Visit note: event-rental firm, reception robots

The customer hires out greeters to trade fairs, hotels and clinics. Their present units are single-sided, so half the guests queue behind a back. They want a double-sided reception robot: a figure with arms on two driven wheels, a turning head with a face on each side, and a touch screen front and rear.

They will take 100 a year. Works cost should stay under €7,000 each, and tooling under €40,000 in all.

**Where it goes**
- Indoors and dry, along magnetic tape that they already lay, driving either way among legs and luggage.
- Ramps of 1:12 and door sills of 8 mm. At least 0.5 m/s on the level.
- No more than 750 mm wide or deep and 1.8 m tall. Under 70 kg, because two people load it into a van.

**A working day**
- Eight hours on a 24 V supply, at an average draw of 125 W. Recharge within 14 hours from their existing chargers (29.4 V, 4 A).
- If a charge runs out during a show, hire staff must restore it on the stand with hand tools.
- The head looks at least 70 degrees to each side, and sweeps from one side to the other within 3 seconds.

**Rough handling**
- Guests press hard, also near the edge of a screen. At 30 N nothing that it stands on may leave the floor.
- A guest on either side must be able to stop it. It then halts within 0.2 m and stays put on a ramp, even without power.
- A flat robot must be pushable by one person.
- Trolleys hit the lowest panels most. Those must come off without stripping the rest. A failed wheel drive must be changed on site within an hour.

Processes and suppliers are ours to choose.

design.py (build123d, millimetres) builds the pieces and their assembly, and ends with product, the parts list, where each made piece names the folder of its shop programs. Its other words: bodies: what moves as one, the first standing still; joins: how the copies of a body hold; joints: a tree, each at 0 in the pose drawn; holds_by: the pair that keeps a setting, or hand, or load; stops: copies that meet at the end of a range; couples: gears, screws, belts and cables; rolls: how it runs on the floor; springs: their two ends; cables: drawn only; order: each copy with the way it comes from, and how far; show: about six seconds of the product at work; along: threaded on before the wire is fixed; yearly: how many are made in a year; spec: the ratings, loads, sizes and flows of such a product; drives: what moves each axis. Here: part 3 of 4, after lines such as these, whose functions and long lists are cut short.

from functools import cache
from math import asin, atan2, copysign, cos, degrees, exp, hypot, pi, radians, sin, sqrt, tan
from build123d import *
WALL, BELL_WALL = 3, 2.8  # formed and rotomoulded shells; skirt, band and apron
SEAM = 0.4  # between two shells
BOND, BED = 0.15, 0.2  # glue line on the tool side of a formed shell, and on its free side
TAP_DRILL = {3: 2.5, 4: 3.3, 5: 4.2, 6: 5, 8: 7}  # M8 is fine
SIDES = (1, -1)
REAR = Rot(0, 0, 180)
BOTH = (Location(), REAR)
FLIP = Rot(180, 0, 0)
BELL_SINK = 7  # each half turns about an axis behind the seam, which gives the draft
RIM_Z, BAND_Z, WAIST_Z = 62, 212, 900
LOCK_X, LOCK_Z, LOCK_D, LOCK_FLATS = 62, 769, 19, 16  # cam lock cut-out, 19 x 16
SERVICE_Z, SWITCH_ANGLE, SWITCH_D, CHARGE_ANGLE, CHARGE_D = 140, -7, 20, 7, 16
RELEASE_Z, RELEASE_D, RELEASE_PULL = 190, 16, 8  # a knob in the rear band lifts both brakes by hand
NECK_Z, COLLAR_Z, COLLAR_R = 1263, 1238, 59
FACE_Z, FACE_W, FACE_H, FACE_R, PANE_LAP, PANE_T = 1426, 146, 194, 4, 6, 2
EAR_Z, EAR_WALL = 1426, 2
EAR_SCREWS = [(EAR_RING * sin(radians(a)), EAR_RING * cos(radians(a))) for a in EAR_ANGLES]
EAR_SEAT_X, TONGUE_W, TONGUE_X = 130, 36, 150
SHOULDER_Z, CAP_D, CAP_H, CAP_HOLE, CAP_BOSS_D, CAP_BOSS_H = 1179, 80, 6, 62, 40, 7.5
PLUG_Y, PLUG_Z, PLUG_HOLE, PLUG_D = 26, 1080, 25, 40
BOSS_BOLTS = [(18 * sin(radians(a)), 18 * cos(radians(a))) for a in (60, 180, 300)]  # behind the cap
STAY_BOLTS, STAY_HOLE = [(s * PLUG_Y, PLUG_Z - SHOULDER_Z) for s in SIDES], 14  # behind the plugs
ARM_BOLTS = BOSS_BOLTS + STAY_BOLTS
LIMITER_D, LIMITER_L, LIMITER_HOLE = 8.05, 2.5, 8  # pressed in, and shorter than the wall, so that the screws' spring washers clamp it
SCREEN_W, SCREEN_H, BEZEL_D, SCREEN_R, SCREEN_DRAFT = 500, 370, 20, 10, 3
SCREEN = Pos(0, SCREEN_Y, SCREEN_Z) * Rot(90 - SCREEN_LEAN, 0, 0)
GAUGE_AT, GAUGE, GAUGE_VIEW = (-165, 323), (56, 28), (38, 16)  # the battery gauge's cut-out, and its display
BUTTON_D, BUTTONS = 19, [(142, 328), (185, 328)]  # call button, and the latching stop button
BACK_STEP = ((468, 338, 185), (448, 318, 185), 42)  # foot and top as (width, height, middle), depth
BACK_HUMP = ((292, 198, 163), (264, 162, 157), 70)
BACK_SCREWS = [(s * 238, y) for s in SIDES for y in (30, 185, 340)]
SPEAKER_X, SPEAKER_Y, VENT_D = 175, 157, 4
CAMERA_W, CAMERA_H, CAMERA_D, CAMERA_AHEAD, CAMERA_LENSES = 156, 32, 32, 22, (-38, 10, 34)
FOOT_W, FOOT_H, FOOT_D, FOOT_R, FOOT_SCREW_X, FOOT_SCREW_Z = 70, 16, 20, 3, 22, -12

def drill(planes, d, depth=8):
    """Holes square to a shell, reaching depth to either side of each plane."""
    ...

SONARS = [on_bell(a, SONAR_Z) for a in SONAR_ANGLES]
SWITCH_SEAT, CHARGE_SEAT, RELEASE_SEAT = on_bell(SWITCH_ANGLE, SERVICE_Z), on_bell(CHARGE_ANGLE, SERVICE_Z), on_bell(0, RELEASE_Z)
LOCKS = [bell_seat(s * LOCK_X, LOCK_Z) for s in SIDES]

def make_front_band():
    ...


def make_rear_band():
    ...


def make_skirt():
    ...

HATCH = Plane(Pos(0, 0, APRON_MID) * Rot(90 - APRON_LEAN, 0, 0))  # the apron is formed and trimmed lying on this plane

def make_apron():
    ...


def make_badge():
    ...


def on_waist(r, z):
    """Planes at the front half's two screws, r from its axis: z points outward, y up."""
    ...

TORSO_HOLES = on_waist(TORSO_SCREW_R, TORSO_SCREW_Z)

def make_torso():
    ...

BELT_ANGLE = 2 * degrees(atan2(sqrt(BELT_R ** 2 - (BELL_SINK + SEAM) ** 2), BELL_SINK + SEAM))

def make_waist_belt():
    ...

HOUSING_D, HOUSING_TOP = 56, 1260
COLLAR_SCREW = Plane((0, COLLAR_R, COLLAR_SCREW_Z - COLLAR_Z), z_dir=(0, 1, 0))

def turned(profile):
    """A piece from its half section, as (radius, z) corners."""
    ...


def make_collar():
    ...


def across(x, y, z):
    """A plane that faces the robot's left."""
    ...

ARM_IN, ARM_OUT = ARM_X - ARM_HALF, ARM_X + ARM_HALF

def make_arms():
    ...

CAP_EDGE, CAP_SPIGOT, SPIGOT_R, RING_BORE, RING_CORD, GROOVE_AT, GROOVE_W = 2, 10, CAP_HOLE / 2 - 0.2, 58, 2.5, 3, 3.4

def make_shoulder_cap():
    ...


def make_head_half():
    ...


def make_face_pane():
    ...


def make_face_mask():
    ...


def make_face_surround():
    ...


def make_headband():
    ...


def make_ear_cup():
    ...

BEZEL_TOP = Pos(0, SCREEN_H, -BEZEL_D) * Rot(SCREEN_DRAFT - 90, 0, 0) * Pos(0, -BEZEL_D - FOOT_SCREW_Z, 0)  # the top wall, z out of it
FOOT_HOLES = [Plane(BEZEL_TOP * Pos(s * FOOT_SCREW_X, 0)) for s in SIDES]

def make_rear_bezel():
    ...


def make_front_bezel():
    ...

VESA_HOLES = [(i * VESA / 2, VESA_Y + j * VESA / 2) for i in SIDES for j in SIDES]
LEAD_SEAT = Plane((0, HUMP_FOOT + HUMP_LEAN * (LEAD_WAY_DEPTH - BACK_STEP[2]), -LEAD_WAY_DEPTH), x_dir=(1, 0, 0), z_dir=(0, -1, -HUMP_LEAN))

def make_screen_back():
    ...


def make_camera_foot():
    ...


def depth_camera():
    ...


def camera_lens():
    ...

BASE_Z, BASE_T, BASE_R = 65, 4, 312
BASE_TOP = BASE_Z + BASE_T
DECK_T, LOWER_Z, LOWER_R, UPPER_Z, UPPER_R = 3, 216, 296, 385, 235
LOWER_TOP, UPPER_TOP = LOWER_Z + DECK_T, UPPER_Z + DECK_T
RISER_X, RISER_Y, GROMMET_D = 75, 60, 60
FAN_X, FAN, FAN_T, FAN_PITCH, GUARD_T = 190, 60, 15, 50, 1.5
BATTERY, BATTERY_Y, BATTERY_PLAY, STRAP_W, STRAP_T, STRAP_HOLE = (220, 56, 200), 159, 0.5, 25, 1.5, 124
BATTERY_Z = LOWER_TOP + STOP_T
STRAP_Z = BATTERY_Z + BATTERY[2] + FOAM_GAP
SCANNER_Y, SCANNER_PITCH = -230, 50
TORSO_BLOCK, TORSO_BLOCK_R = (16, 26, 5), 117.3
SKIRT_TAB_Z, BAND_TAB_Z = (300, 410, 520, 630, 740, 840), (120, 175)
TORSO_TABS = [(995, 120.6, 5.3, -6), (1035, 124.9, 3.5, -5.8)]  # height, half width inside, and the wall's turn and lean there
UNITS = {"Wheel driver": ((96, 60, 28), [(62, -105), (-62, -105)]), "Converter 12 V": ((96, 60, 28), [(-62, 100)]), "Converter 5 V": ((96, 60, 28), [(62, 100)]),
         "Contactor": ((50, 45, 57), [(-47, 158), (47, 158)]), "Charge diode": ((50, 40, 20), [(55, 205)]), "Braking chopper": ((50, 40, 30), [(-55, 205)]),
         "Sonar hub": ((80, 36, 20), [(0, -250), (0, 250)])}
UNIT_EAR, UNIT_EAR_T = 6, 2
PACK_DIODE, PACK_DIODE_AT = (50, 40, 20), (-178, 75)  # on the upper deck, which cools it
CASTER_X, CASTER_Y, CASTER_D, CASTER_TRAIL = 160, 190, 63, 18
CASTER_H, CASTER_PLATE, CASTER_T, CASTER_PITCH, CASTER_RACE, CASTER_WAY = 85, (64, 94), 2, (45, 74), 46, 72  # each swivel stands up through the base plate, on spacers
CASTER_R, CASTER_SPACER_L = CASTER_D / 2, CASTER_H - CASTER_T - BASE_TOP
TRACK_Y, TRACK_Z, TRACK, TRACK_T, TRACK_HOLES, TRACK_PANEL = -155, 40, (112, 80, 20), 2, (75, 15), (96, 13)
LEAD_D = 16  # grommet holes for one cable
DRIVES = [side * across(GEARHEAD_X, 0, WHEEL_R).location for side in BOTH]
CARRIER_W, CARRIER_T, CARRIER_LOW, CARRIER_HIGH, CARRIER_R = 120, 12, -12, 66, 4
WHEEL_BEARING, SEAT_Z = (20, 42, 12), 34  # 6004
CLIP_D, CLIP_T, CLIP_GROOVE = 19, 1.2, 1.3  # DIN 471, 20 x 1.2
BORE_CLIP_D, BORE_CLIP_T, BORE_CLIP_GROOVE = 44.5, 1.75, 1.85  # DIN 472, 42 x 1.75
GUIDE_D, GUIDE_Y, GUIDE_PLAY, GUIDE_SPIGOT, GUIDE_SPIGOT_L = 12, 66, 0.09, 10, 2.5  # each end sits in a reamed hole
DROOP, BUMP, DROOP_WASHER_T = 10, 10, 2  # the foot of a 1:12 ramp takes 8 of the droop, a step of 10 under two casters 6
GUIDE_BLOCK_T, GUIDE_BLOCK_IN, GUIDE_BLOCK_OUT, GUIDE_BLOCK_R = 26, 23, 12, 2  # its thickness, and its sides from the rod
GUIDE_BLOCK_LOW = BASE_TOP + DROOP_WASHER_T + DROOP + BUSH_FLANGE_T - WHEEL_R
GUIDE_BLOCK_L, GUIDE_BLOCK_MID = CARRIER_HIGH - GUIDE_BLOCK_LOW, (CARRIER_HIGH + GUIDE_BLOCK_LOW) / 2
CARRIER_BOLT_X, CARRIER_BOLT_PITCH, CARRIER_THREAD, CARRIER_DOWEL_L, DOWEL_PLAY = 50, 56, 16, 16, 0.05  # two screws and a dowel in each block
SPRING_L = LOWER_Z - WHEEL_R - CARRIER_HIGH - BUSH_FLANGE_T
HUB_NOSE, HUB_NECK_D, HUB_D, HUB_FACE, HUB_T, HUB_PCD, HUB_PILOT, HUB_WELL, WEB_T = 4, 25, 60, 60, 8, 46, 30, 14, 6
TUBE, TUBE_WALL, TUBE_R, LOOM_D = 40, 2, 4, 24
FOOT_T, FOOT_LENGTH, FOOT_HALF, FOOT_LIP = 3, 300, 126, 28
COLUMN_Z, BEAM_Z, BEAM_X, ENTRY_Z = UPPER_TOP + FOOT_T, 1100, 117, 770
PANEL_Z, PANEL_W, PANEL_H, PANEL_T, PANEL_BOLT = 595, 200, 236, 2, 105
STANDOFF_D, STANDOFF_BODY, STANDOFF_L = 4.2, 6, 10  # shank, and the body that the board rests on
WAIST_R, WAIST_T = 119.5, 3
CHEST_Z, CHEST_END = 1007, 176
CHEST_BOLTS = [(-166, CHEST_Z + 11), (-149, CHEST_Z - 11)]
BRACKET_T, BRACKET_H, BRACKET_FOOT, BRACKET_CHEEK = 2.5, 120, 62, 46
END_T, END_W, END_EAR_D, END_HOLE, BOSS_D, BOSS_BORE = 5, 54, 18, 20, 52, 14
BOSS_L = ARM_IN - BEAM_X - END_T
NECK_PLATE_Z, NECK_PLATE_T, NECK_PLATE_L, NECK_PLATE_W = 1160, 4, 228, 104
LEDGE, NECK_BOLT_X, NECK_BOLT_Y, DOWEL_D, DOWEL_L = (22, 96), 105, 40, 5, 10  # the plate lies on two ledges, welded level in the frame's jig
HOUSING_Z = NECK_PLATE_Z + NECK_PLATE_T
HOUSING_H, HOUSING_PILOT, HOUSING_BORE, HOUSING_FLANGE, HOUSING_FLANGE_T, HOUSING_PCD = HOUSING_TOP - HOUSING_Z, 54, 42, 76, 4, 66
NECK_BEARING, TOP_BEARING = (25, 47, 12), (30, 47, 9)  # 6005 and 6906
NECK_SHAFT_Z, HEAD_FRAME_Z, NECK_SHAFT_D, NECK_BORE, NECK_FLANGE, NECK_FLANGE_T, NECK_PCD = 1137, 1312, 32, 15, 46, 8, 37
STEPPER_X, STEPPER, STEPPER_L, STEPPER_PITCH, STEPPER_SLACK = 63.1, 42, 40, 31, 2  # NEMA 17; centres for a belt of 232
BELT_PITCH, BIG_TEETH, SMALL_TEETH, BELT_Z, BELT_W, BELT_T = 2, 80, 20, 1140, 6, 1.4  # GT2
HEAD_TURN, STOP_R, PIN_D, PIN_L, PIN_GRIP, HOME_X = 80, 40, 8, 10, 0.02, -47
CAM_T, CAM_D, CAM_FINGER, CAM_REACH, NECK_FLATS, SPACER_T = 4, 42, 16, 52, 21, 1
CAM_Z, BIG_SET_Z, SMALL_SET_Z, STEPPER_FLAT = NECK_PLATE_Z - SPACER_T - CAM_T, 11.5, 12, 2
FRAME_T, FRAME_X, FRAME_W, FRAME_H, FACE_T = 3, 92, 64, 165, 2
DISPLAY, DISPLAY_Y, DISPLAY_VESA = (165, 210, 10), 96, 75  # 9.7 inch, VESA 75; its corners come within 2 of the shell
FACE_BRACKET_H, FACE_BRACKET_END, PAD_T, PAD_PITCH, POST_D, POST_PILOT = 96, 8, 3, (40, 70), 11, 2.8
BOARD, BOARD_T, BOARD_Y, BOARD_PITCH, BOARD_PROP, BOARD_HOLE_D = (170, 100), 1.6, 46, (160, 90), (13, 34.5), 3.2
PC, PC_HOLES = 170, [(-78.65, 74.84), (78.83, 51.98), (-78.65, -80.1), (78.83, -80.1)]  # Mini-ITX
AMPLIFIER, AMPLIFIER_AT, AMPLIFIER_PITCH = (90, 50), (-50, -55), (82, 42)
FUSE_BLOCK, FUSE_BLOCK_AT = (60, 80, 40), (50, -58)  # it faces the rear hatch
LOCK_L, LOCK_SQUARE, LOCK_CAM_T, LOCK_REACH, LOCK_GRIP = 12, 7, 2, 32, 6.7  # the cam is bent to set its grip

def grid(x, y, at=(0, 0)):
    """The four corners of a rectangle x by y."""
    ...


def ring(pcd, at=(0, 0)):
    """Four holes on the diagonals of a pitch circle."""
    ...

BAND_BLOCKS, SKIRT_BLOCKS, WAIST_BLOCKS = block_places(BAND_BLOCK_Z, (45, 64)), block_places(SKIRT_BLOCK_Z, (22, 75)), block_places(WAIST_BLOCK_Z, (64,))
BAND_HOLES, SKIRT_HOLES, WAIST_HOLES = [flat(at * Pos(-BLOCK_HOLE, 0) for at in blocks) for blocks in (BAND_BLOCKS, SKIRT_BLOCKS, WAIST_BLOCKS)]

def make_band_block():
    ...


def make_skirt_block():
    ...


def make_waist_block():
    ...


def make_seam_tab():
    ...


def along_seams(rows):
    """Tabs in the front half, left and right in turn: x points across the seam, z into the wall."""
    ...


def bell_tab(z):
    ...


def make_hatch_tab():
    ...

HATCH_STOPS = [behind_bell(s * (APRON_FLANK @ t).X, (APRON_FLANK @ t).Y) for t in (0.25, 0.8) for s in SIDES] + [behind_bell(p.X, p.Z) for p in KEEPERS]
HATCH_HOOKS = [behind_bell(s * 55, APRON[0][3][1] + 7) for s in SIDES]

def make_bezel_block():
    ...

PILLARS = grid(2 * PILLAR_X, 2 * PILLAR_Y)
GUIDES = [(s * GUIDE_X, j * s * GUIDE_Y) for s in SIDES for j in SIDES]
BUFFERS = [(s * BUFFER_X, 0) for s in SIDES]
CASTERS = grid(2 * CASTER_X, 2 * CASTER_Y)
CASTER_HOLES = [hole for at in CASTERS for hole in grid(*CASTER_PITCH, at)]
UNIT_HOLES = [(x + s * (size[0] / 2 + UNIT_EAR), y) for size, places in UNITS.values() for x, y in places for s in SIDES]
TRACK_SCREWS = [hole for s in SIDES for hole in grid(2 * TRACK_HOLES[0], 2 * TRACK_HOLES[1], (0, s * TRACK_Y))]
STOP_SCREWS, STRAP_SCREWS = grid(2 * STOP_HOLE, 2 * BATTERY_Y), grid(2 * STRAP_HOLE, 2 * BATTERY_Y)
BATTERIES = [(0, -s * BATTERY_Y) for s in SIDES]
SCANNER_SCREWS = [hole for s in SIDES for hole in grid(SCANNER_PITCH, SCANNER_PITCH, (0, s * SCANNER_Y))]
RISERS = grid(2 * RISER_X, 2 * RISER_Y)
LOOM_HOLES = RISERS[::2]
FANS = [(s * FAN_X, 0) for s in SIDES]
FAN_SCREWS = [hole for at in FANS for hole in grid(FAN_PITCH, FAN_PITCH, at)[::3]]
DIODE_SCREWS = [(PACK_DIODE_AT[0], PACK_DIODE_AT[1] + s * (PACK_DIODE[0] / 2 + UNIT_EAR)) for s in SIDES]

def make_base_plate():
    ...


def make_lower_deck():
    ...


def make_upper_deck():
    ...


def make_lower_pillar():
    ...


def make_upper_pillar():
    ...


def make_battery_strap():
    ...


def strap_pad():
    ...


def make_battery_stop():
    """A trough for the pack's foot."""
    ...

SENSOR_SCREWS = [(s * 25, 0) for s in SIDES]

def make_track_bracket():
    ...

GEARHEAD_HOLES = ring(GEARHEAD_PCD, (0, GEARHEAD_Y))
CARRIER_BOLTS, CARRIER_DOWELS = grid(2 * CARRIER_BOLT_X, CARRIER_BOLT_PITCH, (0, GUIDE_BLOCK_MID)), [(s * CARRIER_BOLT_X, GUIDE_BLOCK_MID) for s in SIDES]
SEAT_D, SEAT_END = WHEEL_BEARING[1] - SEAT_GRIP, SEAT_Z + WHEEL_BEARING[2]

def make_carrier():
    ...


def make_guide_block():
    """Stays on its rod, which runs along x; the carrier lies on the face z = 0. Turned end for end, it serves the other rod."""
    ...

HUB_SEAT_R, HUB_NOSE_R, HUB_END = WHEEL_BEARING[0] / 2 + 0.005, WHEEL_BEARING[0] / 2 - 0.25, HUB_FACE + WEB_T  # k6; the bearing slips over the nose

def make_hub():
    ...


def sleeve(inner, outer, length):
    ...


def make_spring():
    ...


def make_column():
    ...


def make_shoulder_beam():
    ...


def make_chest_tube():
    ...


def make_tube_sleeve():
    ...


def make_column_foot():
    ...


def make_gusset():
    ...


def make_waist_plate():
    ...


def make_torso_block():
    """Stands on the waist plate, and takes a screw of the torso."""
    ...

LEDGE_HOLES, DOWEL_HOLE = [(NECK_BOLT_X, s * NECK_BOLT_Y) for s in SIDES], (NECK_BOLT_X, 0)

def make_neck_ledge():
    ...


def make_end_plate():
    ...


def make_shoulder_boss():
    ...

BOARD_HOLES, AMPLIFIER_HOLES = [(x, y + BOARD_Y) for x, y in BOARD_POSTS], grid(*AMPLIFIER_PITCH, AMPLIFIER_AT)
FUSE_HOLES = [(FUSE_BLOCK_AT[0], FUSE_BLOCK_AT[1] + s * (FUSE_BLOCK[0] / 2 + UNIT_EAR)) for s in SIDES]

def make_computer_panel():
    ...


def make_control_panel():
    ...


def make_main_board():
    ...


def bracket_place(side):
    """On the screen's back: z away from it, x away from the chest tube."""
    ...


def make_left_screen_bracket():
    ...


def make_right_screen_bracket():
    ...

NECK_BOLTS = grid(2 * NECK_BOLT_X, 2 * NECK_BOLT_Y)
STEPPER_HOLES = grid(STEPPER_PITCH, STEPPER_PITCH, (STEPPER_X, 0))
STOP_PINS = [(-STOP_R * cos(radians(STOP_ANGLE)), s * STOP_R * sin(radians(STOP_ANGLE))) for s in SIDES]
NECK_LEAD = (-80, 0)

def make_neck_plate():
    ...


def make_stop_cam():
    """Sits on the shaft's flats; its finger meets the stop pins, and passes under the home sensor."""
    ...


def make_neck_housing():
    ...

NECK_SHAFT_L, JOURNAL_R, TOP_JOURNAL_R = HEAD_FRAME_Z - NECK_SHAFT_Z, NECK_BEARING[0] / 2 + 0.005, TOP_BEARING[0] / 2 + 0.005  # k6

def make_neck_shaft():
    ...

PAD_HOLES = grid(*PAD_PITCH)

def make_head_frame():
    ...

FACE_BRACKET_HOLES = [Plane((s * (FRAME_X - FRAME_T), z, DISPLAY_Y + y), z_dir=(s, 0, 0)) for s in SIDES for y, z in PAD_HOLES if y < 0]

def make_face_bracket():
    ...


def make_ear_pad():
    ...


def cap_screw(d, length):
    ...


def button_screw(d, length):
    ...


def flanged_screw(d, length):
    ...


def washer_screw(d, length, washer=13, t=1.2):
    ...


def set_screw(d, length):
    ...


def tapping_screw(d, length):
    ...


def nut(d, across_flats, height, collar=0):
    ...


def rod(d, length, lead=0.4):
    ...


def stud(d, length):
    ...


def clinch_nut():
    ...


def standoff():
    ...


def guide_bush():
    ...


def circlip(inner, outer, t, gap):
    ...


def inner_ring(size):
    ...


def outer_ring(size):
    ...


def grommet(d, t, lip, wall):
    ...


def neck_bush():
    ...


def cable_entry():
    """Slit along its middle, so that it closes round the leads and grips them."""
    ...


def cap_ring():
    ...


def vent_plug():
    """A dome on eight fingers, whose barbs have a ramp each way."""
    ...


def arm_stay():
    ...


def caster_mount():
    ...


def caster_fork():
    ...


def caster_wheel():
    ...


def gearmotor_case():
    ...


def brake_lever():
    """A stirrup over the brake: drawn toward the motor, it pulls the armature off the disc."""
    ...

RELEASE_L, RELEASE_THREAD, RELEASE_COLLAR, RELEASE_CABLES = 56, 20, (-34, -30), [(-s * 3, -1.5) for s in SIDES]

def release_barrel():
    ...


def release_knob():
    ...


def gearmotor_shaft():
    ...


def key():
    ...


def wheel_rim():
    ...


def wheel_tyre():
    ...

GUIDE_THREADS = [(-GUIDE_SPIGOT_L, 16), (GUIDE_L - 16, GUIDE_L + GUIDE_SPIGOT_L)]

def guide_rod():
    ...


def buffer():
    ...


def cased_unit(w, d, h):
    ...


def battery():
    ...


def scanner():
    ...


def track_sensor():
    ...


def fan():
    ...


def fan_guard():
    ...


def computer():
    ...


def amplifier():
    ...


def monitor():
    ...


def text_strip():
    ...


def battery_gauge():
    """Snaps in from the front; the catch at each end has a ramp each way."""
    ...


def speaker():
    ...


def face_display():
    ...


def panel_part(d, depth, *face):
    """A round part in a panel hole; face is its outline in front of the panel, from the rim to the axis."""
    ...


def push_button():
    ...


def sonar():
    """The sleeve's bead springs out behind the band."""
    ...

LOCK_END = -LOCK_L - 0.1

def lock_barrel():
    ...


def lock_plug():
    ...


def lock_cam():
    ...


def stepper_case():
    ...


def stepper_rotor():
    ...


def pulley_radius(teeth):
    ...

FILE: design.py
def pulley(teeth, bore_d, hub_d, top, screw_d, screw_z, screw_sides):
    """A flanged belt pulley about the belt's lower edge, with radial threads along x."""
    r = pulley_radius(teeth)
    with BuildPart() as wheel:
        add(turned([(bore_d / 2, -2), (r + 2, -2), (r + 2, -1), (r, -1), (r, BELT_W + 1), (r + 2, BELT_W + 1), (r + 2, BELT_W + 2), (hub_d / 2, BELT_W + 2),
                    (hub_d / 2, top), (bore_d / 2, top)]))
        drill([across(s * hub_d / 2, 0, screw_z) for s in screw_sides], screw_d, hub_d / 2)
    return wheel.part


def toothed_belt():
    with BuildPart() as belt:
        with BuildSketch():
            for grow, mode in ((BELT_T, Mode.ADD), (0, Mode.SUBTRACT)):
                big, small = pulley_radius(BIG_TEETH) + grow, pulley_radius(SMALL_TEETH) + grow
                u = (big - small) / STEPPER_X
                v = sqrt(1 - u * u)
                with BuildLine() as loop:
                    a = ThreePointArc((big * u, big * v), (-big, 0), (big * u, -big * v))
                    b = ThreePointArc((STEPPER_X + small * u, -small * v), (STEPPER_X + small, 0), (STEPPER_X + small * u, small * v))
                    Line(a @ 1, b @ 0)
                    Line(b @ 1, a @ 0)
                make_face(loop.edges(), mode=mode)
        extrude(amount=BELT_W)
    return belt.part


# Places of the copies

def level(spots, z, turn=Location()):
    return [Pos(x, y, z) * turn for x, y in spots]


def each(outer, inner):
    return [a * b for a in outer for b in inner]


QUARTER, HALF_TURN = Rot(0, 0, 90), Rot(0, 180, 0)
SCREENS = each(BOTH, [SCREEN])
PANELS = each(BOTH, [Plane.XZ.offset(TUBE / 2).location * Pos(0, PANEL_Z)])
SHOULDERS = each(BOTH, [across(0, 0, SHOULDER_Z).location])
EARS = each(BOTH, [across(0, 0, EAR_Z).location])
FACES = each(BOTH, [Plane((0, -DISPLAY_Y, FACE_Z), x_dir=(1, 0, 0), z_dir=(0, 1, 0)).location])
LOCK_SEATS = each(BOTH, [lock.location for lock in LOCKS])
CALL_SEATS, STOP_SEATS = [each(SCREENS, [Pos(*spot)]) for spot in BUTTONS]
SWITCH_AT, CHARGE_AT, RELEASE_AT = [REAR * seat.location for seat in (SWITCH_SEAT, CHARGE_SEAT, RELEASE_SEAT)]
STRAPS = level(BATTERIES, STRAP_Z)
CAPS = each(SHOULDERS, [Pos(0, 0, ARM_OUT + 0.05)])
CAMERA_AT = SCREEN * BEZEL_TOP * Pos(0, 0, FOOT_H + BOND)
TRACK_SEATS = each(BOTH, [Pos(0, TRACK_Y, TRACK_Z)])  # one leads whichever way the robot drives
CHEST_BOLT_SEATS = each(BOTH, [across(0, y, z).location for y, z in CHEST_BOLTS])
KEYED = each(DRIVES, [QUARTER])
INSIDE = Pos(0, 0, -BELL_WALL - 0.3) * FLIP  # a ring nut behind a curved shell

AT = {
    "Base plate": [Pos(0, 0, BASE_Z)],
    "Base grommet": level([(0, s * TRACK_Y) for s in SIDES], BASE_Z),
    "Caster spacer": level(CASTER_HOLES, BASE_TOP),
    "Caster": level(CASTERS, 0),
    "Caster fork": level(CASTERS, 0),
    "Caster wheel": [across(x, y + CASTER_TRAIL, CASTER_R).location for x, y in CASTERS],
    "Caster screw": level(CASTER_HOLES, CASTER_H),
    "Track bracket": TRACK_SEATS,
    "Track sensor": TRACK_SEATS,
    "Track sensor screw": each(TRACK_SEATS, level(SENSOR_SCREWS, TRACK_T)),
    "Track bracket screw": level(TRACK_SCREWS, BASE_Z - TRACK_T, FLIP),
    **{name: level(places, BASE_TOP) for name, (_, places) in UNITS.items()},
    "Unit screw": level(UNIT_HOLES, BASE_TOP + UNIT_EAR_T),
    "Lower pillar": level(PILLARS, BASE_TOP),
    "Guide rod": level(GUIDES, BASE_TOP),
    "Base screw": level(PILLARS + GUIDES, BASE_Z, FLIP),
    "Droop washer": level(GUIDES, BASE_TOP),
    "Guide block": each(DRIVES, [Pos(s * GUIDE_Y, GUIDE_BLOCK_MID) * Rot(0, 0, -90 * s) for s in SIDES]),
    "Upper bush": each(DRIVES, [Pos(s * GUIDE_Y, CARRIER_HIGH, -GUIDE_BLOCK_T / 2) * Rot(90, 0, 0) for s in SIDES]),
    "Lower bush": each(DRIVES, [Pos(s * GUIDE_Y, GUIDE_BLOCK_LOW, -GUIDE_BLOCK_T / 2) * Rot(-90, 0, 0) for s in SIDES]),
    "Carrier dowel": each(DRIVES, level(CARRIER_DOWELS, -CARRIER_DOWEL_L / 2)),
    "Carrier": DRIVES,
    "Carrier screw": each(DRIVES, level(CARRIER_BOLTS, CARRIER_T)),
    "Wheel bearing outer": each(DRIVES, [Pos(0, 0, SEAT_Z)]),
    "Wheel bearing inner": each(DRIVES, [Pos(0, 0, SEAT_Z)]),
    "Bearing circlip": each(DRIVES, [Pos(0, 0, SEAT_END)]),
    "Hub circlip": each(DRIVES, [Pos(0, 0, SEAT_Z - CLIP_T)]),
    "Gearmotor": DRIVES,
    "Brake lever": DRIVES,
    "Gearmotor shaft": KEYED,
    "Key": KEYED,
    "Gearmotor screw": each(DRIVES, level(GEARHEAD_HOLES, CARRIER_T)),
    "Hub": KEYED,
    "Wheel rim": DRIVES,
    "Tyre": DRIVES,
    "Wheel screw": each(DRIVES, level(ring(HUB_PCD), HUB_END)),
    "Spring": level(GUIDES, LOWER_Z - SPRING_L),
    "Lower deck": [Pos(0, 0, LOWER_Z)],
    "Bump buffer": level(BUFFERS, LOWER_Z),
    "Buffer screw": level(BUFFERS, LOWER_TOP),
    "Strap nut": level(STOP_SCREWS, LOWER_Z, FLIP) + level(STRAP_SCREWS, UPPER_Z, FLIP),
    "Lower grommet": level(LOOM_HOLES, LOWER_Z),
    "Laser scanner": each(BOTH, [Pos(0, SCANNER_Y, LOWER_TOP)]),
    "Scanner screw": level(SCANNER_SCREWS, LOWER_Z, FLIP),
    "Guide screw": level(GUIDES, LOWER_TOP),
    "Pillar stud": level(PILLARS, LOWER_Z + DECK_T / 2 + 14),
    "Upper pillar": level(PILLARS, LOWER_TOP),
    "Battery": each(BOTH, level(BATTERIES[:1], BATTERY_Z)),
    "Battery strap": STRAPS,
    "Strap pad": STRAPS,
    "Battery stop": level(BATTERIES, LOWER_TOP, QUARTER),
    "Strap screw": level(STOP_SCREWS, BATTERY_Z) + level(STRAP_SCREWS, UPPER_TOP + STRAP_T),
    "Upper deck": [Pos(0, 0, UPPER_Z)],
    "Upper grommet": level(RISERS, UPPER_TOP),
    "Fan nut": level(FAN_SCREWS, UPPER_Z, FLIP),
    "Fan": level(FANS, UPPER_TOP),
    "Fan guard": level(FANS, UPPER_TOP + FAN_T),
    "Fan screw": level(FAN_SCREWS, UPPER_TOP + FAN_T + GUARD_T),
    "Diode nut": level(DIODE_SCREWS, UPPER_Z, FLIP),
    "Pack diode": level([PACK_DIODE_AT], UPPER_TOP, QUARTER),
    "Diode screw": level(DIODE_SCREWS, UPPER_TOP + UNIT_EAR_T),
    "Column foot": [Pos(0, 0, UPPER_TOP) * QUARTER],
    "Column": [Pos(0, 0, COLUMN_Z)],
    "Gusset": [Rot(0, 0, 90 * k) * Pos(TUBE / 2, FOOT_T / 2, COLUMN_Z) * Rot(90, 0, 0) for k in range(4)],
    "Waist plate": [Pos(0, 0, WAIST_Z - WAIST_T)],
    "Chest tube": each(BOTH, [Plane.XZ.offset(TUBE / 2).location * Pos(0, CHEST_Z)]),
    "Tube sleeve": [*each(CHEST_BOLT_SEATS, [Pos(0, 0, -TUBE / 2)]), *each(PANELS[:1], level([(0, s * PANEL_BOLT) for s in SIDES], -TUBE))],
    "Shoulder beam": [Pos(-BEAM_X, 0, BEAM_Z) * Rot(0, 90, 0)],
    "End plate": each(SHOULDERS, [Pos(0, 0, BEAM_X)]),
    "Neck ledge": each(BOTH, [Pos(0, 0, NECK_PLATE_Z - END_T)]),
    "Neck dowel": each(BOTH, level([DOWEL_HOLE], NECK_PLATE_Z - END_T)),
    "Shoulder boss": each(SHOULDERS, [Pos(0, 0, BEAM_X + END_T)]),
    "Tube grommet": [*each(BOTH, [across(TUBE / 2 - TUBE_WALL, 0, ENTRY_Z).location]), *[Pos(0, 0, BEAM_Z + z) for z in (-TUBE / 2, TUBE / 2 - TUBE_WALL)]],
    "Foot screw": level(PILLARS, COLUMN_Z),
    "Computer panel": PANELS[:1],
    "Control panel": PANELS[1:],
    "Computer standoff": each(PANELS[:1], level(PC_HOLES, 0)),

    "Board standoff": each(PANELS[1:], level(BOARD_HOLES + AMPLIFIER_HOLES, 0)),
    "Computer": [PANELS[0] * Pos(0, 0, STANDOFF_L)],
    "Main board": [PANELS[1] * Pos(0, BOARD_Y, STANDOFF_L)],
    "Amplifier": [PANELS[1] * Pos(*AMPLIFIER_AT, STANDOFF_L)],
    "Fuse block": [PANELS[1] * Pos(*FUSE_BLOCK_AT, PANEL_T) * QUARTER],
    "Fuse block nut": each(PANELS[1:], level(FUSE_HOLES, 0, FLIP)),
    "Fuse block screw": each(PANELS[1:], level(FUSE_HOLES, PANEL_T + UNIT_EAR_T)),
    "Computer screw": each(PANELS[:1], level(PC_HOLES, STANDOFF_L + BOARD_T)),
    "Board screw": each(PANELS[1:], level(BOARD_HOLES + AMPLIFIER_HOLES, STANDOFF_L + BOARD_T)),
    "Panel bolt": each(PANELS[:1], level([(0, s * PANEL_BOLT) for s in SIDES], PANEL_T)),
    "Panel nut": each(PANELS[1:], level([(0, s * PANEL_BOLT) for s in SIDES], PANEL_T)),
    "Neck plate": [Pos(0, 0, NECK_PLATE_Z)],
    "Stop pin": level(STOP_PINS, HOUSING_Z - PIN_L),
    "Neck grommet": level([NECK_LEAD], NECK_PLATE_Z),
    "Neck housing": [Pos(0, 0, HOUSING_Z)],
    "Neck bearing outer": [Pos(0, 0, NECK_PLATE_Z + NECK_BEARING[2]) * FLIP],
    "Neck bearing inner": [Pos(0, 0, NECK_PLATE_Z + NECK_BEARING[2]) * FLIP],
    "Top bearing outer": [Pos(0, 0, HOUSING_TOP - TOP_BEARING[2])],
    "Top bearing inner": [Pos(0, 0, HOUSING_TOP - TOP_BEARING[2])],
    "Housing screw": level(ring(HOUSING_PCD), HOUSING_Z + HOUSING_FLANGE_T),
    "Neck shaft": [Pos(0, 0, NECK_SHAFT_Z)],
    "Neck spacer": [Pos(0, 0, CAM_Z + CAM_T)],
    "Stop cam": [Pos(0, 0, CAM_Z)],
    "Neck pulley": [Pos(0, 0, BELT_Z)],
    "Neck pulley screw": each(BOTH, [across(NECK_FLATS / 2 + 8, 0, BELT_Z + BIG_SET_Z).location]),
    "Stepper": [Pos(STEPPER_X, 0, HOUSING_Z)],
    "Stepper rotor": [Pos(STEPPER_X, 0, HOUSING_Z)],
    "Stepper pulley": [Pos(STEPPER_X, 0, BELT_Z)],
    "Pulley screw": [Pos(STEPPER_X - STEPPER_FLAT - 6, 0, BELT_Z + SMALL_SET_Z) * Rot(0, -90, 0)],
    "Stepper screw": level(STEPPER_HOLES, NECK_PLATE_Z, FLIP),
    "Toothed belt": [Pos(0, 0, BELT_Z)],
    "Home sensor": [Pos(HOME_X, 0, NECK_PLATE_Z)],
    "Home sensor nut": [Pos(HOME_X, 0, HOUSING_Z) * Rot(0, 0, 30)],
    "Neck screw": level(NECK_BOLTS, HOUSING_Z),
    "Front band": BOTH[:1],
    "Rear band": BOTH[1:],
    "Sonar": each(BOTH, [seat.location for seat in SONARS]),
    "Main switch": [SWITCH_AT],
    "Main switch nut": [SWITCH_AT * INSIDE],
    "Charging socket": [CHARGE_AT],
    "Charging socket nut": [CHARGE_AT * INSIDE],
    "Brake release": [RELEASE_AT],
    "Release knob": [RELEASE_AT],
    "Brake release nut": [RELEASE_AT * INSIDE],
    "Band block": BAND_BLOCKS,
    "Band tab": each(BOTH, along_seams([bell_tab(z) for z in BAND_TAB_Z])),
    "Band screw": level(BAND_HOLES, BASE_Z, FLIP),
    "Skirt": BOTH,
    "Skirt block": SKIRT_BLOCKS,
    "Skirt tab": each(BOTH, along_seams([bell_tab(z) for z in SKIRT_TAB_Z])),
    "Waist block": WAIST_BLOCKS,
    "Hatch stop": each(BOTH, HATCH_STOPS),
    "Apron": each(BOTH, [HATCH.location]),
    "Hatch hook": each(BOTH, HATCH_HOOKS),
    "Badge": BOTH,
    "Lock": LOCK_SEATS,
    "Lock plug": LOCK_SEATS,
    "Lock nut": each(LOCK_SEATS, [Pos(0, 0, -0.15) * INSIDE]),
    "Lock cam": LOCK_SEATS,
    "Cam washer": each(LOCK_SEATS, [Pos(0, 0, LOCK_END - LOCK_CAM_T) * FLIP]),
    "Cam screw": each(LOCK_SEATS, [Pos(0, 0, LOCK_END - LOCK_CAM_T - 1) * FLIP]),
    "Skirt screw": level(SKIRT_HOLES, LOWER_Z, FLIP),
    "Torso": BOTH,
    "Torso tab": each(BOTH, along_seams(TORSO_TABS)),
    "Torso block": each(BOTH, [seat.location for seat in on_waist(TORSO_BLOCK_R - TORSO_BLOCK[2], WAIST_Z)]),
    "Torso screw": each(BOTH, [seat.location for seat in TORSO_HOLES]),
    "Waist screw": level(WAIST_HOLES, WAIST_Z),
    "Waist belt": each(BOTH, [Pos(0, BELL_SINK, WAIST_Z + SEAM) * Rot(0, 0, -90 - BELT_ANGLE / 2)]),
    "Collar": [Pos(0, 0, COLLAR_Z)],
    "Collar screw": [Pos(0, HOUSING_D / 2 + 30 - COLLAR_R, COLLAR_Z) * COLLAR_SCREW.location],
    "Front bezel": SCREENS[:1],
    "Rear bezel": SCREENS[1:],
    "Bezel block": each(SCREENS, level(BACK_SCREWS, -WALL, HALF_TURN)),
    "Text strip": SCREENS,
    "Battery gauge": each(SCREENS, [Pos(*GAUGE_AT)]),
    "Call button": CALL_SEATS,
    "Call button nut": each(CALL_SEATS, [Pos(0, 0, -WALL) * FLIP]),
    "Stop button": STOP_SEATS,
    "Stop button nut": each(STOP_SEATS, [Pos(0, 0, -WALL) * FLIP]),
    "Camera foot": [CAMERA_AT * Pos(0, 0, -FOOT_H)],
    "Depth camera": [CAMERA_AT],
    "Camera lens": [CAMERA_AT * Pos(x, 3 - CAMERA_AHEAD, CAMERA_H / 2) * Rot(90, 0, 0) for x in CAMERA_LENSES],
    "Camera screw": [SCREEN * hole.location * Pos(0, 0, -WALL) * FLIP for hole in FOOT_HOLES],
    "Monitor": SCREENS,
    "Screen back": SCREENS,
    "Cable entry": each(SCREENS, [LEAD_SEAT.location]),
    "Speaker": each(SCREENS, level([(s * SPEAKER_X, SPEAKER_Y) for s in SIDES], WALL - BACK_STEP[2])),
    "Back screw": each(SCREENS, level(BACK_SCREWS, -BEZEL_D, FLIP)),
    "Left screen bracket": each(BOTH, [bracket_place(1)]),
    "Right screen bracket": each(BOTH, [bracket_place(-1)]),
    "Monitor screw": each(SCREENS, level(VESA_HOLES, -BACK_HUMP[2] - BRACKET_T, FLIP)),
    "Screen bolt": each(CHEST_BOLT_SEATS, [Pos(0, 0, TUBE / 2 + BRACKET_T)]),
    "Screen nut": each(CHEST_BOLT_SEATS, [Pos(0, 0, -TUBE / 2 - BRACKET_T) * FLIP]),
    "Arm stay": each(SHOULDERS, level(STAY_BOLTS, BEAM_X + END_T)),
    "Arms": BOTH,
    "Arm limiter": each(SHOULDERS, level(ARM_BOLTS, ARM_IN)),
    "Arm screw": each(SHOULDERS, level(BOSS_BOLTS, ARM_IN + WALL + 0.02) + level(STAY_BOLTS, ARM_IN + WALL + 0.12)),
    "Shoulder cap": CAPS,
    "Cap ring": each(CAPS, [Pos(0, 0, -GROOVE_AT - GROOVE_W / 2)]),
    "Vent plug": each(BOTH, [across(ARM_OUT + 0.05, s * PLUG_Y, PLUG_Z).location for s in SIDES]),
    "Head frame": [Pos(0, 0, HEAD_FRAME_Z)],
    "Head frame screw": level(ring(NECK_PCD), HEAD_FRAME_Z + FRAME_T),
    "Neck bush": [Pos(0, 0, HEAD_FRAME_Z + FRAME_T), Pos(0, 0, NECK_SHAFT_Z) * FLIP],
    "Face bracket": FACES,
    "Face nut": each(FACES, [hole.location * Pos(0, 0, -FACE_T - 0.02) * FLIP for hole in FACE_BRACKET_HOLES]),
    "Face display": FACES,
    "Display screw": each(FACES, level(grid(DISPLAY_VESA, DISPLAY_VESA), FACE_T)),
    "Ear pad": BOTH,
    "Pad screw": each(EARS, level(PAD_HOLES, FRAME_X + PAD_T)),
    "Head half": BOTH,
    "Face pane": BOTH,
    "Face mask": BOTH,
    "Face surround": BOTH,
    "Headband": BOTH[:1],
    "Ear cup": BOTH,
    "Ear screw": each(EARS, level(EAR_SCREWS, EAR_SEAT_X)),
}

if __name__ == "__main__":
    def copies(name, piece):
        return [at * piece for at in AT[name]]

    assembly = Compound(children=[
        *copies("Base plate", make_base_plate()),  # Base plate
        *copies("Base grommet", grommet(LEAD_D, BASE_T, 0.8, 3)),  # Base grommet
        *copies("Caster spacer", sleeve(5.3, 10, CASTER_SPACER_L)),  # Caster spacer
        *copies("Caster", caster_mount()),  # Caster
        *copies("Caster fork", caster_fork()),  # Caster fork
        *copies("Caster wheel", caster_wheel()),  # Caster wheel
        *copies("Caster screw", button_screw(5, 20)),  # Caster screw
        *copies("Track bracket", make_track_bracket()),  # Track bracket
        *copies("Track sensor", track_sensor()),  # Track sensor
        *copies("Track sensor screw", button_screw(4, 8)),  # Track sensor screw
        *copies("Track bracket screw", button_screw(4, 6)),  # Track bracket screw
        *copies("Wheel driver", cased_unit(*UNITS["Wheel driver"][0])),  # Wheel driver
        *copies("Converter 12 V", cased_unit(*UNITS["Converter 12 V"][0])),  # Converter 12 V
        *copies("Converter 5 V", cased_unit(*UNITS["Converter 5 V"][0])),  # Converter 5 V
        *copies("Contactor", cased_unit(*UNITS["Contactor"][0])),  # Contactor
        *copies("Charge diode", cased_unit(*UNITS["Charge diode"][0])),  # Charge diode
        *copies("Braking chopper", cased_unit(*UNITS["Braking chopper"][0])),  # Braking chopper
        *copies("Sonar hub", cased_unit(*UNITS["Sonar hub"][0])),  # Sonar hub
        *copies("Unit screw", cap_screw(4, 6)),  # Unit screw
        *copies("Lower pillar", make_lower_pillar()),  # Lower pillar
        *copies("Guide rod", guide_rod()),  # Guide rod
        *copies("Base screw", flanged_screw(6, 16)),  # Base screw
        *copies("Droop washer", sleeve(GUIDE_D - 0.4, 24, DROOP_WASHER_T)),  # Droop washer
        *copies("Guide block", make_guide_block()),  # Guide block
        *copies("Upper bush", guide_bush()),  # Upper bush
        *copies("Lower bush", guide_bush()),  # Lower bush
        *copies("Carrier dowel", rod(DOWEL_D, CARRIER_DOWEL_L, 0.5)),  # Carrier dowel
        *copies("Carrier", make_carrier()),  # Carrier
        *copies("Carrier screw", cap_screw(5, 25)),  # Carrier screw
        *copies("Wheel bearing outer", outer_ring(WHEEL_BEARING)),  # Wheel bearing outer
        *copies("Wheel bearing inner", inner_ring(WHEEL_BEARING)),  # Wheel bearing inner
        *copies("Bearing circlip", circlip(BORE_CLIP_D - 8, BORE_CLIP_D, BORE_CLIP_T, 10)),  # Bearing circlip
        *copies("Hub circlip", circlip(CLIP_D, CLIP_D + 4.4, CLIP_T, 2)),  # Hub circlip
        *copies("Gearmotor", gearmotor_case()),  # Gearmotor
        *copies("Brake lever", brake_lever()),  # Brake lever
        *copies("Gearmotor shaft", gearmotor_shaft()),  # Gearmotor shaft
        *copies("Key", key()),  # Key
        *copies("Gearmotor screw", cap_screw(5, 20)),  # Gearmotor screw
        *copies("Hub", make_hub()),  # Hub
        *copies("Wheel rim", wheel_rim()),  # Wheel rim
        *copies("Tyre", wheel_tyre()),  # Tyre
        *copies("Wheel screw", cap_screw(5, 14)),  # Wheel screw
        *copies("Spring", make_spring()),  # Spring
        *copies("Lower deck", make_lower_deck()),  # Lower deck
        *copies("Bump buffer", buffer()),  # Bump buffer
        *copies("Buffer screw", button_screw(6, 12)),  # Buffer screw
        *copies("Strap nut", clinch_nut()),  # Strap nut
        *copies("Lower grommet", grommet(GROMMET_D, DECK_T, 3, 3)),  # Lower grommet
        *copies("Laser scanner", scanner()),  # Laser scanner
        *copies("Scanner screw", button_screw(4, 10)),  # Scanner screw
        *copies("Guide screw", flanged_screw(6, 16)),  # Guide screw
        *copies("Pillar stud", stud(6, 28)),  # Pillar stud
        *copies("Upper pillar", make_upper_pillar()),  # Upper pillar
        *copies("Battery", battery()),  # Battery
        *copies("Battery strap", make_battery_strap()),  # Battery strap
        *copies("Strap pad", strap_pad()),  # Strap pad
        *copies("Battery stop", make_battery_stop()),  # Battery stop
        *copies("Strap screw", cap_screw(4, 8)),  # Strap screw
        *copies("Upper deck", make_upper_deck()),  # Upper deck
        *copies("Upper grommet", grommet(GROMMET_D, FOOT_T, 3, 3)),  # Upper grommet
        *copies("Fan nut", clinch_nut()),  # Fan nut
        *copies("Fan", fan()),  # Fan
        *copies("Fan guard", fan_guard()),  # Fan guard
        *copies("Fan screw", button_screw(4, 25)),  # Fan screw
        *copies("Diode nut", clinch_nut()),  # Diode nut
        *copies("Pack diode", cased_unit(*PACK_DIODE)),  # Pack diode
        *copies("Diode screw", cap_screw(4, 8)),  # Diode screw
        *copies("Column foot", make_column_foot()),  # Column foot
        *copies("Column", make_column()),  # Column
        *copies("Gusset", make_gusset()),  # Gusset
        *copies("Waist plate", make_waist_plate()),  # Waist plate
        *copies("Chest tube", make_chest_tube()),  # Chest tube
        *copies("Tube sleeve", make_tube_sleeve()),  # Tube sleeve
        *copies("Shoulder beam", make_shoulder_beam()),  # Shoulder beam
        *copies("End plate", make_end_plate()),  # End plate
        *copies("Neck ledge", make_neck_ledge()),  # Neck ledge
        *copies("Neck dowel", rod(DOWEL_D, DOWEL_L, 0.5)),  # Neck dowel
        *copies("Shoulder boss", make_shoulder_boss()),  # Shoulder boss
        *copies("Tube grommet", grommet(LOOM_D, TUBE_WALL, 1.5, 1.5)),  # Tube grommet
        *copies("Foot screw", cap_screw(6, 20)),  # Foot screw
        *copies("Computer panel", make_computer_panel()),  # Computer panel
        *copies("Control panel", make_control_panel()),  # Control panel
        *copies("Computer standoff", standoff()),  # Computer standoff
        *copies("Board standoff", standoff()),  # Board standoff
        *copies("Computer", computer()),  # Computer
        *copies("Main board", make_main_board()),  # Main board
        *copies("Amplifier", amplifier()),  # Amplifier
        *copies("Fuse block", cased_unit(*FUSE_BLOCK)),  # Fuse block
        *copies("Fuse block nut", clinch_nut()),  # Fuse block nut
        *copies("Fuse block screw", cap_screw(4, 8)),  # Fuse block screw
        *copies("Computer screw", cap_screw(3, 6)),  # Computer screw
        *copies("Board screw", cap_screw(3, 6)),  # Board screw
        *copies("Panel bolt", cap_screw(5, 55)),  # Panel bolt
        *copies("Panel nut", nut(5, 8, 4.7, 1.5)),  # Panel nut
        *copies("Neck plate", make_neck_plate()),  # Neck plate
        *copies("Stop pin", rod(PIN_D, PIN_L, 0.8)),  # Stop pin
        *copies("Neck grommet", grommet(LEAD_D, NECK_PLATE_T, 0.8, 3)),  # Neck grommet
        *copies("Neck housing", make_neck_housing()),  # Neck housing
        *copies("Neck bearing outer", outer_ring(NECK_BEARING)),  # Neck bearing outer
        *copies("Neck bearing inner", inner_ring(NECK_BEARING)),  # Neck bearing inner
        *copies("Top bearing outer", outer_ring(TOP_BEARING)),  # Top bearing outer
        *copies("Top bearing inner", inner_ring(TOP_BEARING)),  # Top bearing inner
        *copies("Housing screw", cap_screw(4, 8)),  # Housing screw
        *copies("Neck shaft", make_neck_shaft()),  # Neck shaft
        *copies("Neck spacer", sleeve(NECK_BEARING[0] + 0.1, 35, SPACER_T)),  # Neck spacer
        *copies("Stop cam", make_stop_cam()),  # Stop cam
        *copies("Neck pulley", pulley(BIG_TEETH, NECK_BEARING[0] + 0.04, 38, CAM_Z - BELT_Z, 4, BIG_SET_Z, SIDES)),  # Neck pulley
        *copies("Neck pulley screw", set_screw(4, 8)),  # Neck pulley screw
        *copies("Stepper", stepper_case()),  # Stepper
        *copies("Stepper rotor", stepper_rotor()),  # Stepper rotor
        *copies("Stepper pulley", pulley(SMALL_TEETH, 5.03, 16, 16, 3, SMALL_SET_Z, [-1])),  # Stepper pulley
        *copies("Pulley screw", set_screw(3, 6)),  # Pulley screw
        *copies("Stepper screw", cap_screw(3, 8)),  # Stepper screw
        *copies("Toothed belt", toothed_belt()),  # Toothed belt
        *copies("Home sensor", rod(8, 30)),  # Home sensor
        *copies("Home sensor nut", nut(8, 13, 4)),  # Home sensor nut
        *copies("Neck screw", cap_screw(5, 10)),  # Neck screw
        *copies("Front band", make_front_band()),  # Front band
        *copies("Rear band", make_rear_band()),  # Rear band
        *copies("Sonar", sonar()),  # Sonar
        *copies("Main switch", panel_part(SWITCH_D, 24, (11.5, 0), (11.5, 2), (8, 2), (7, 5), (0, 4))),  # Main switch
        *copies("Main switch nut", nut(SWITCH_D, 23, 3)),  # Main switch nut
        *copies("Charging socket", panel_part(CHARGE_D, 18, (9.5, 0), (9.5, 2), (7.5, 2), (7.5, 7), (6.5, 7), (6.5, -3), (0, -3))),  # Charging socket
        *copies("Charging socket nut", nut(CHARGE_D, 19, 3)),  # Charging socket nut
        *copies("Brake release", release_barrel()),  # Brake release
        *copies("Release knob", release_knob()),  # Release knob
        *copies("Brake release nut", nut(RELEASE_D, 19, 3)),  # Brake release nut
        *copies("Band block", make_band_block()),  # Band block
        *copies("Band tab", make_seam_tab()),  # Band tab
        *copies("Band screw", tapping_screw(4.2, 19)),  # Band screw
        *copies("Skirt", make_skirt()),  # Skirt
        *copies("Skirt block", make_skirt_block()),  # Skirt block
        *copies("Skirt tab", make_seam_tab()),  # Skirt tab
        *copies("Waist block", make_waist_block()),  # Waist block
        *copies("Hatch stop", make_hatch_tab()),  # Hatch stop
        *copies("Apron", make_apron()),  # Apron
        *copies("Hatch hook", make_hatch_tab()),  # Hatch hook
        *copies("Badge", make_badge()),  # Badge
        *copies("Lock", lock_barrel()),  # Lock
        *copies("Lock plug", lock_plug()),  # Lock plug
        *copies("Lock nut", nut(LOCK_D, 22, 3)),  # Lock nut
        *copies("Lock cam", lock_cam()),  # Lock cam
        *copies("Cam washer", sleeve(4.3, 12, 1)),  # Cam washer
        *copies("Cam screw", button_screw(4, 6)),  # Cam screw
        *copies("Skirt screw", tapping_screw(4.2, 19)),  # Skirt screw
        *copies("Torso", make_torso()),  # Torso
        *copies("Torso block", make_torso_block()),  # Torso block
        *copies("Torso tab", make_seam_tab()),  # Torso tab
        *copies("Torso screw", button_screw(4, 8)),  # Torso screw
        *copies("Waist screw", tapping_screw(4.2, 19)),  # Waist screw
        *copies("Waist belt", make_waist_belt()),  # Waist belt
        *copies("Collar", make_collar()),  # Collar
        *copies("Collar screw", set_screw(5, 30)),  # Collar screw
        *copies("Front bezel", make_front_bezel()),  # Front bezel
        *copies("Rear bezel", make_rear_bezel()),  # Rear bezel
        *copies("Bezel block", make_bezel_block()),  # Bezel block
        *copies("Text strip", text_strip()),  # Text strip
        *copies("Battery gauge", battery_gauge()),  # Battery gauge
        *copies("Call button", push_button()),  # Call button
        *copies("Call button nut", nut(BUTTON_D, 22, 3)),  # Call button nut
        *copies("Stop button", push_button()),  # Stop button
        *copies("Stop button nut", nut(BUTTON_D, 22, 3)),  # Stop button nut
        *copies("Camera foot", make_camera_foot()),  # Camera foot
        *copies("Depth camera", depth_camera()),  # Depth camera
        *copies("Camera lens", camera_lens()),  # Camera lens
        *copies("Camera screw", cap_screw(3, 25)),  # Camera screw
        *copies("Monitor", monitor()),  # Monitor
        *copies("Screen back", make_screen_back()),  # Screen back
        *copies("Cable entry", cable_entry()),  # Cable entry
        *copies("Speaker", speaker()),  # Speaker
        *copies("Back screw", tapping_screw(2.9, 13)),  # Back screw
        *copies("Left screen bracket", make_left_screen_bracket()),  # Left screen bracket
        *copies("Right screen bracket", make_right_screen_bracket()),  # Right screen bracket
        *copies("Monitor screw", button_screw(4, 12)),  # Monitor screw
        *copies("Screen bolt", cap_screw(5, 55)),  # Screen bolt
        *copies("Screen nut", nut(5, 8, 4.7, 1.5)),  # Screen nut
        *copies("Arm stay", arm_stay()),  # Arm stay
        *copies("Arms", make_arms()),  # Arms
        *copies("Arm limiter", sleeve(5.4, LIMITER_D, LIMITER_L)),  # Arm limiter
        *copies("Arm screw", washer_screw(5, 16)),  # Arm screw
        *copies("Shoulder cap", make_shoulder_cap()),  # Shoulder cap
        *copies("Cap ring", cap_ring()),  # Cap ring
        *copies("Vent plug", vent_plug()),  # Vent plug
        *copies("Head frame", make_head_frame()),  # Head frame
        *copies("Head frame screw", cap_screw(4, 10)),  # Head frame screw
        *copies("Neck bush", neck_bush()),  # Neck bush
        *copies("Face bracket", make_face_bracket()),  # Face bracket
        *copies("Face nut", clinch_nut()),  # Face nut
        *copies("Face display", face_display()),  # Face display
        *copies("Display screw", button_screw(4, 6)),  # Display screw
        *copies("Ear pad", make_ear_pad()),  # Ear pad
        *copies("Pad screw", button_screw(4, 10)),  # Pad screw
        *copies("Head half", make_head_half()),  # Head half
        *copies("Face pane", make_face_pane()),  # Face pane
        *copies("Face mask", make_face_mask()),  # Face mask
        *copies("Face surround", make_face_surround()),  # Face surround
        *copies("Headband", make_headband()),  # Headband
        *copies("Ear cup", make_ear_cup()),  # Ear cup
        *copies("Ear screw", tapping_screw(3.5, 32)),  # Ear screw
    ])


# The product

def names(name, part=0, parts=1):
    """The copies of a piece, or one of several equal parts of them: left or front first."""
    count = len(AT[name]) // parts
    return [f"{name}-{k + 1}" for k in range(part * count, (part + 1) * count)]


def gather(pieces, part=0, parts=1):
    return [copy for name in pieces for copy in names(name, part, parts)]


def listed(vector):
    return [round(v, 4) + 0.0 for v in Vector(vector)]


def axis_of(at):
    return Plane(at).z_dir


def put(name, way, travel, part=0, parts=1, along=()):
    return {"put": gather([name, *along], part, parts), "from": listed(way), "travel": travel}


def drive_in(name, travel, part=0, parts=1, sense=1, along=()):
    """Steps that bring each copy in along its own axis; copies that share a direction share a step."""
    ways = {}
    for copy in names(name, part, parts):
        number = copy.rpartition("-")[2]
        ways.setdefault(tuple(listed(axis_of(AT[name][int(number) - 1]) * sense)), []).extend(f"{piece}-{number}" for piece in (name, *along))
    return [{"put": group, "from": list(way), "travel": travel} for way, group in ways.items()]


def built_aside(name, steps, way, travel):
    return [{"group": name, "steps": steps}, {"put": ["@" + name], "from": listed(way), "travel": travel}]


def first(name, part=0, parts=1):
    return {"put": names(name, part, parts)}


def joined(many, few, how):
    """Joins the copies of one piece to those of another, in order."""
    hosts = names(few) if isinstance(few, str) else few
    return [[copy, hosts[k * len(hosts) // len(AT[many])], how] for k, copy in enumerate(names(many))]


def made(name, material, finish, **more):
    return name, {"folder": name.lower().replace(" ", "_"), "material": material, "finish": finish, **more}


def unit(name, sold_as, material, finish, grams, *threads, **more):
    return name, {"bought": sold_as, "material": material, "finish": finish, "grams": grams, **({"threads": list(threads)} if threads else {}), **more}


def standard(sold_as, *pieces):
    return [(name, {"bought": sold_as}) for name in pieces]


def thread(d, start, end, male=False, pitch=None):
    return {"male": male, "d": d, "pitch": pitch or round(d - TAP_DRILL[d], 1), "from": list(start), "to": list(end)}


def tapped(d, spots, z0, z1):
    return [thread(d, (x, y, z0), (x, y, z1)) for x, y in spots]


def barrel(d, depth):
    return thread(d, (0, 0, 0), (0, 0, -depth), True, 1)


def ring_nut(name, d):
    return unit(name, f"ring nut M{d}x1", "brass C360", "nickel", d / 6, thread(d, (0, 0, 0), (0, 0, 3), pitch=1))


WHITE, RED, GREY, BLACK = "white paint", "#e00000 paint", "dark grey paint", "black plastic"
STEEL, SHEET, ALLOY, DECK = "mild steel S235", "steel DC01", "aluminium 6061-T6", "aluminium 5052-H32"
CASTER = "swivel caster 63 x 20, 85 high, polyurethane, 50 kg"
GEARMOTOR = "geared brushless motor 24 V 60 W 3000 rpm, 50:1 gearhead 80 mm, with Hall sensors, encoder and spring-applied brake 24 V 3 W 0.08 Nm with hand release"
RELEASE = "locking pull knob M16, 8 stroke, with two Bowden cables and a normally closed switch 24 V 3 A"
WHEEL = "drive wheel 200 x 40, rubber tyre on an aluminium rim"
STEPPER_MOTOR = "stepper motor NEMA 17 x 40, 12 V 1.5 A 0.45 Nm"
LOCK = "cam lock 19 x 12, 16 across flats, quarter turn, with key"
BEARING_6906 = "sealed ball bearing 6906, 30 x 47 x 9"
CAMERA = "depth camera USB 5 V 2.5 W with two microphones"

PIECES = dict([
    *[made(name, "ABS", WHITE) for name in ("Front band", "Rear band", "Apron", "Waist belt", "Head half", "Front bezel", "Rear bezel", "Screen back", "Camera foot")],
    *[made(name, "ABS", RED) for name in ("Skirt", "Torso", "Collar", "Shoulder cap")],
    *[made(name, "ABS", "white plastic") for name in ("Band block", "Skirt block", "Waist block", "Bezel block")],
    *[made(name, "ABS", "white plastic", folder="seam_tab") for name in ("Band tab", "Skirt tab", "Torso tab")],
    *[made(name, "ABS", "white plastic", folder="hatch_tab") for name in ("Hatch stop", "Hatch hook")],
    *[made(name, "PA12", RED) for name in ("Badge", "Face surround", "Headband")],
    made("Ear cup", "PA12", WHITE),
    made("Ear pad", "PA12", "white plastic"),
    made("Face mask", "PA12", BLACK),
    made("Arms", "HDPE", "white plastic"),
    made("Face pane", "acrylic", "smoked clear"),
    *[made(name, STEEL, GREY) for name in ("Base plate", "Column foot", "Column", "Gusset", "Waist plate", "Chest tube", "Tube sleeve", "Shoulder beam", "End plate", "Shoulder boss",
                                           "Neck ledge", "Torso block")],
    *[made(name, STEEL, WHITE) for name in ("Left screen bracket", "Right screen bracket")],
    *[made(name, STEEL, "zinc steel") for name in ("Neck plate", "Stop cam")],
    *[made(name, SHEET, "zinc steel") for name in ("Battery strap", "Track bracket")],
    *[made(name, DECK, "aluminium") for name in ("Lower deck", "Upper deck", "Battery stop", "Computer panel", "Control panel", "Face bracket", "Head frame")],
    *[made(name, ALLOY, "aluminium") for name in ("Lower pillar", "Upper pillar", "Carrier", "Guide block", "Neck housing", "Neck shaft")],
    made("Hub", "steel C45", "zinc steel"),
    made("Spring", "spring steel", "steel"),

    made("Main board", "FR4", "green plastic"),
    unit("Caster", CASTER, STEEL, "zinc steel", 140),
    unit("Caster fork", CASTER, STEEL, "zinc steel", 90),
    unit("Caster wheel", CASTER, "TPU", "#8c1010 plastic", 70),
    unit("Caster spacer", "round spacer for M5, 10 x 14", STEEL, "zinc steel", 6),
    unit("Gearmotor", GEARMOTOR, "aluminium A380", "black paint", 2300, *tapped(5, GEARHEAD_HOLES, 0, -12)),
    unit("Gearmotor shaft", GEARMOTOR, "steel C45", "steel", 100),
    unit("Brake lever", GEARMOTOR, STEEL, "zinc steel", 22),
    unit("Brake release", RELEASE, "zinc", "chrome", 55, barrel(RELEASE_D, RELEASE_THREAD)),
    unit("Release knob", RELEASE, "PA6", BLACK, 15),
    unit("Key", "parallel key DIN 6885 3 x 3 x 20", "steel C45", "steel", 1.4),
    unit("Wheel rim", WHEEL, "aluminium A356", "#9ab09a paint", 450),
    unit("Tyre", WHEEL, "rubber NR", "black rubber", 480),
    unit("Cam washer", "large washer DIN 9021 M4", STEEL, "zinc steel", 1),
    unit("Hub circlip", "circlip DIN 471 20 x 1.2", "spring steel", "blackened steel", 1.3, flexible=True),
    unit("Bearing circlip", "circlip DIN 472 42 x 1.75", "spring steel", "blackened steel", 5.4, flexible=True),
    *[unit(name, "flanged button screw ISO 7380-2 M6 x 16", "bolt steel 23MnB4", "zinc steel", 5, thread(6, (0, 0, 0), (0, 0, -16), True)) for name in ("Base screw", "Guide screw")],
    *[unit(name, "press-in standoff M3 x 8, 6 across, knurled shank 4.2", STEEL, "zinc steel", 1.5, *tapped(3, [(0, 0)], STANDOFF_L, 0)) for name in ("Computer standoff", "Board standoff")],
    unit("Top bearing outer", BEARING_6906, "bearing steel 100Cr6", "steel", 28),
    unit("Top bearing inner", BEARING_6906, "bearing steel 100Cr6", "steel", 17),
    unit("Arm screw", "socket screw M5 x 16 with captive spring washer 13", "bolt steel 23MnB4", "zinc steel", 5, thread(5, (0, 0, 0), (0, 0, -16), True)),
    unit("Arm limiter", "knurled compression limiter M5, 8 x 2.5", STEEL, "zinc steel", 0.5),
    unit("Neck bush", "flanged rubber cable bush for a 15 mm bore", "rubber EPDM", "black rubber", 1),
    unit("Neck spacer", "shim ring DIN 988 25 x 35 x 1", STEEL, "steel", 3.5),
    unit("Arm stay", "hex standoff M5 x 20, male and female, 10 across flats", STEEL, "zinc steel", 12, thread(5, (0, 0, 0), (0, 0, -6), True), *tapped(5, [(0, 0)], BOSS_L, BOSS_L - 14)),
    unit("Strap pad", "self-adhesive foam strip 140 x 25 x 3", "foam", "black rubber", 1),
    unit("Guide rod", "ground shaft 12 e7 x 152, both ends stepped to 10 and tapped M6", "hardened shaft steel", "steel", 125, *[thread(6, (0, 0, a), (0, 0, b)) for a, b in GUIDE_THREADS]),
    *[unit(name, "sintered bronze flanged bush 12 x 16 x 20", "sintered bronze", "bronze", 13) for name in ("Upper bush", "Lower bush")],
    unit("Droop washer", "rubber washer 12 x 24 x 2", "rubber NR", "black rubber", 1),
    unit("Bump buffer", "rubber buffer 30 x 40, M6 female", "rubber NR", "black rubber", 40, *tapped(6, [(0, 0)], 0, -14)),
    *[unit(name, "rubber grommet for a 60 mm hole", "rubber EPDM", "black rubber", 8) for name in ("Lower grommet", "Upper grommet")],
    *[unit(name, "rubber grommet for a 16 mm hole", "rubber EPDM", "black rubber", 1) for name in ("Base grommet", "Neck grommet")],
    unit("Tube grommet", "rubber grommet for a 24 mm hole", "rubber EPDM", "black rubber", 2),
    unit("Track sensor", "magnetic track sensor 12 V 1 W, RS-485", ALLOY, "grey paint", 220, *tapped(4, SENSOR_SCREWS, 0, -8)),
    unit("Wheel driver", "brushless motor driver 24 V 5 A, 10 A peak, with brake output and torque-off input, RS-485", ALLOY, "black paint", 200),
    unit("Converter 12 V", "DC converter 24 V to 12 V 15 A", ALLOY, "aluminium", 300),
    unit("Converter 5 V", "DC converter 24 V to 5 V 10 A", ALLOY, "aluminium", 260),
    unit("Contactor", "contactor, four poles 30 V 20 A and a force-guided mirror contact, coil 12 V 2 W", "PBT-GF30 V0", BLACK, 190),
    unit("Fuse block", "fuse and relay box, 12 blade fuses, main relay 30 V 70 A", "PBT-GF30 V0", BLACK, 190),
    unit("Pack diode", "dual ideal diode module 60 V 2 x 30 A, common output", ALLOY, "black paint", 60),
    unit("Charge diode", "dual ideal diode module 60 V 2 x 10 A, common input", ALLOY, "black paint", 45),
    unit("Braking chopper", "braking chopper for a 24 V rail, cuts in at 31 V, with its resistor and thermal cut-out", ALLOY, "aluminium", 110),
    unit("Sonar hub", "ultrasonic controller, 5 channels, 12 V 1 W, RS-485", "ABS", BLACK, 60),
    unit("Sonar", "ultrasonic sensor 40 kHz in a 16 mm rubber sleeve", "rubber EPDM", "black rubber", 10),
    unit("Battery", "lithium-ion battery 25.9 V 20 Ah, cased, with protection board, thermistor and XT60 socket", "ABS", BLACK, 3500),
    unit("Laser scanner", "laser scanner 5 V 2 W, USB", "PC", "light grey plastic", 200, *tapped(4, grid(SCANNER_PITCH, SCANNER_PITCH), 0, 8)),
    unit("Fan", "fan 60 x 15, 12 V 1.5 W", "PBT-GF30", BLACK, 40),
    unit("Fan guard", "finger guard for a 60 mm fan", STEEL, "chrome", 8),
    unit("Computer", "Mini-ITX computer 12 V 25 W with heat sink and wireless", "FR4", "green plastic", 700),
    unit("Amplifier", "audio amplifier module 12 V 2 x 10 W", "FR4", "blue plastic", 50),
    unit("Stepper", STEPPER_MOTOR, STEEL, "black paint", 230, *tapped(3, grid(STEPPER_PITCH, STEPPER_PITCH), 0, 6)),
    unit("Stepper rotor", STEPPER_MOTOR, STEEL, "steel", 50),
    unit("Neck pulley", "GT2 pulley, 80 teeth, bore 25", ALLOY, "aluminium", 60, *[thread(4, (s * 19, 0, BIG_SET_Z), (s * JOURNAL_R, 0, BIG_SET_Z)) for s in SIDES]),
    unit("Stepper pulley", "GT2 pulley, 20 teeth, bore 5", ALLOY, "aluminium", 6, thread(3, (-8, 0, SMALL_SET_Z), (-2.5, 0, SMALL_SET_Z))),
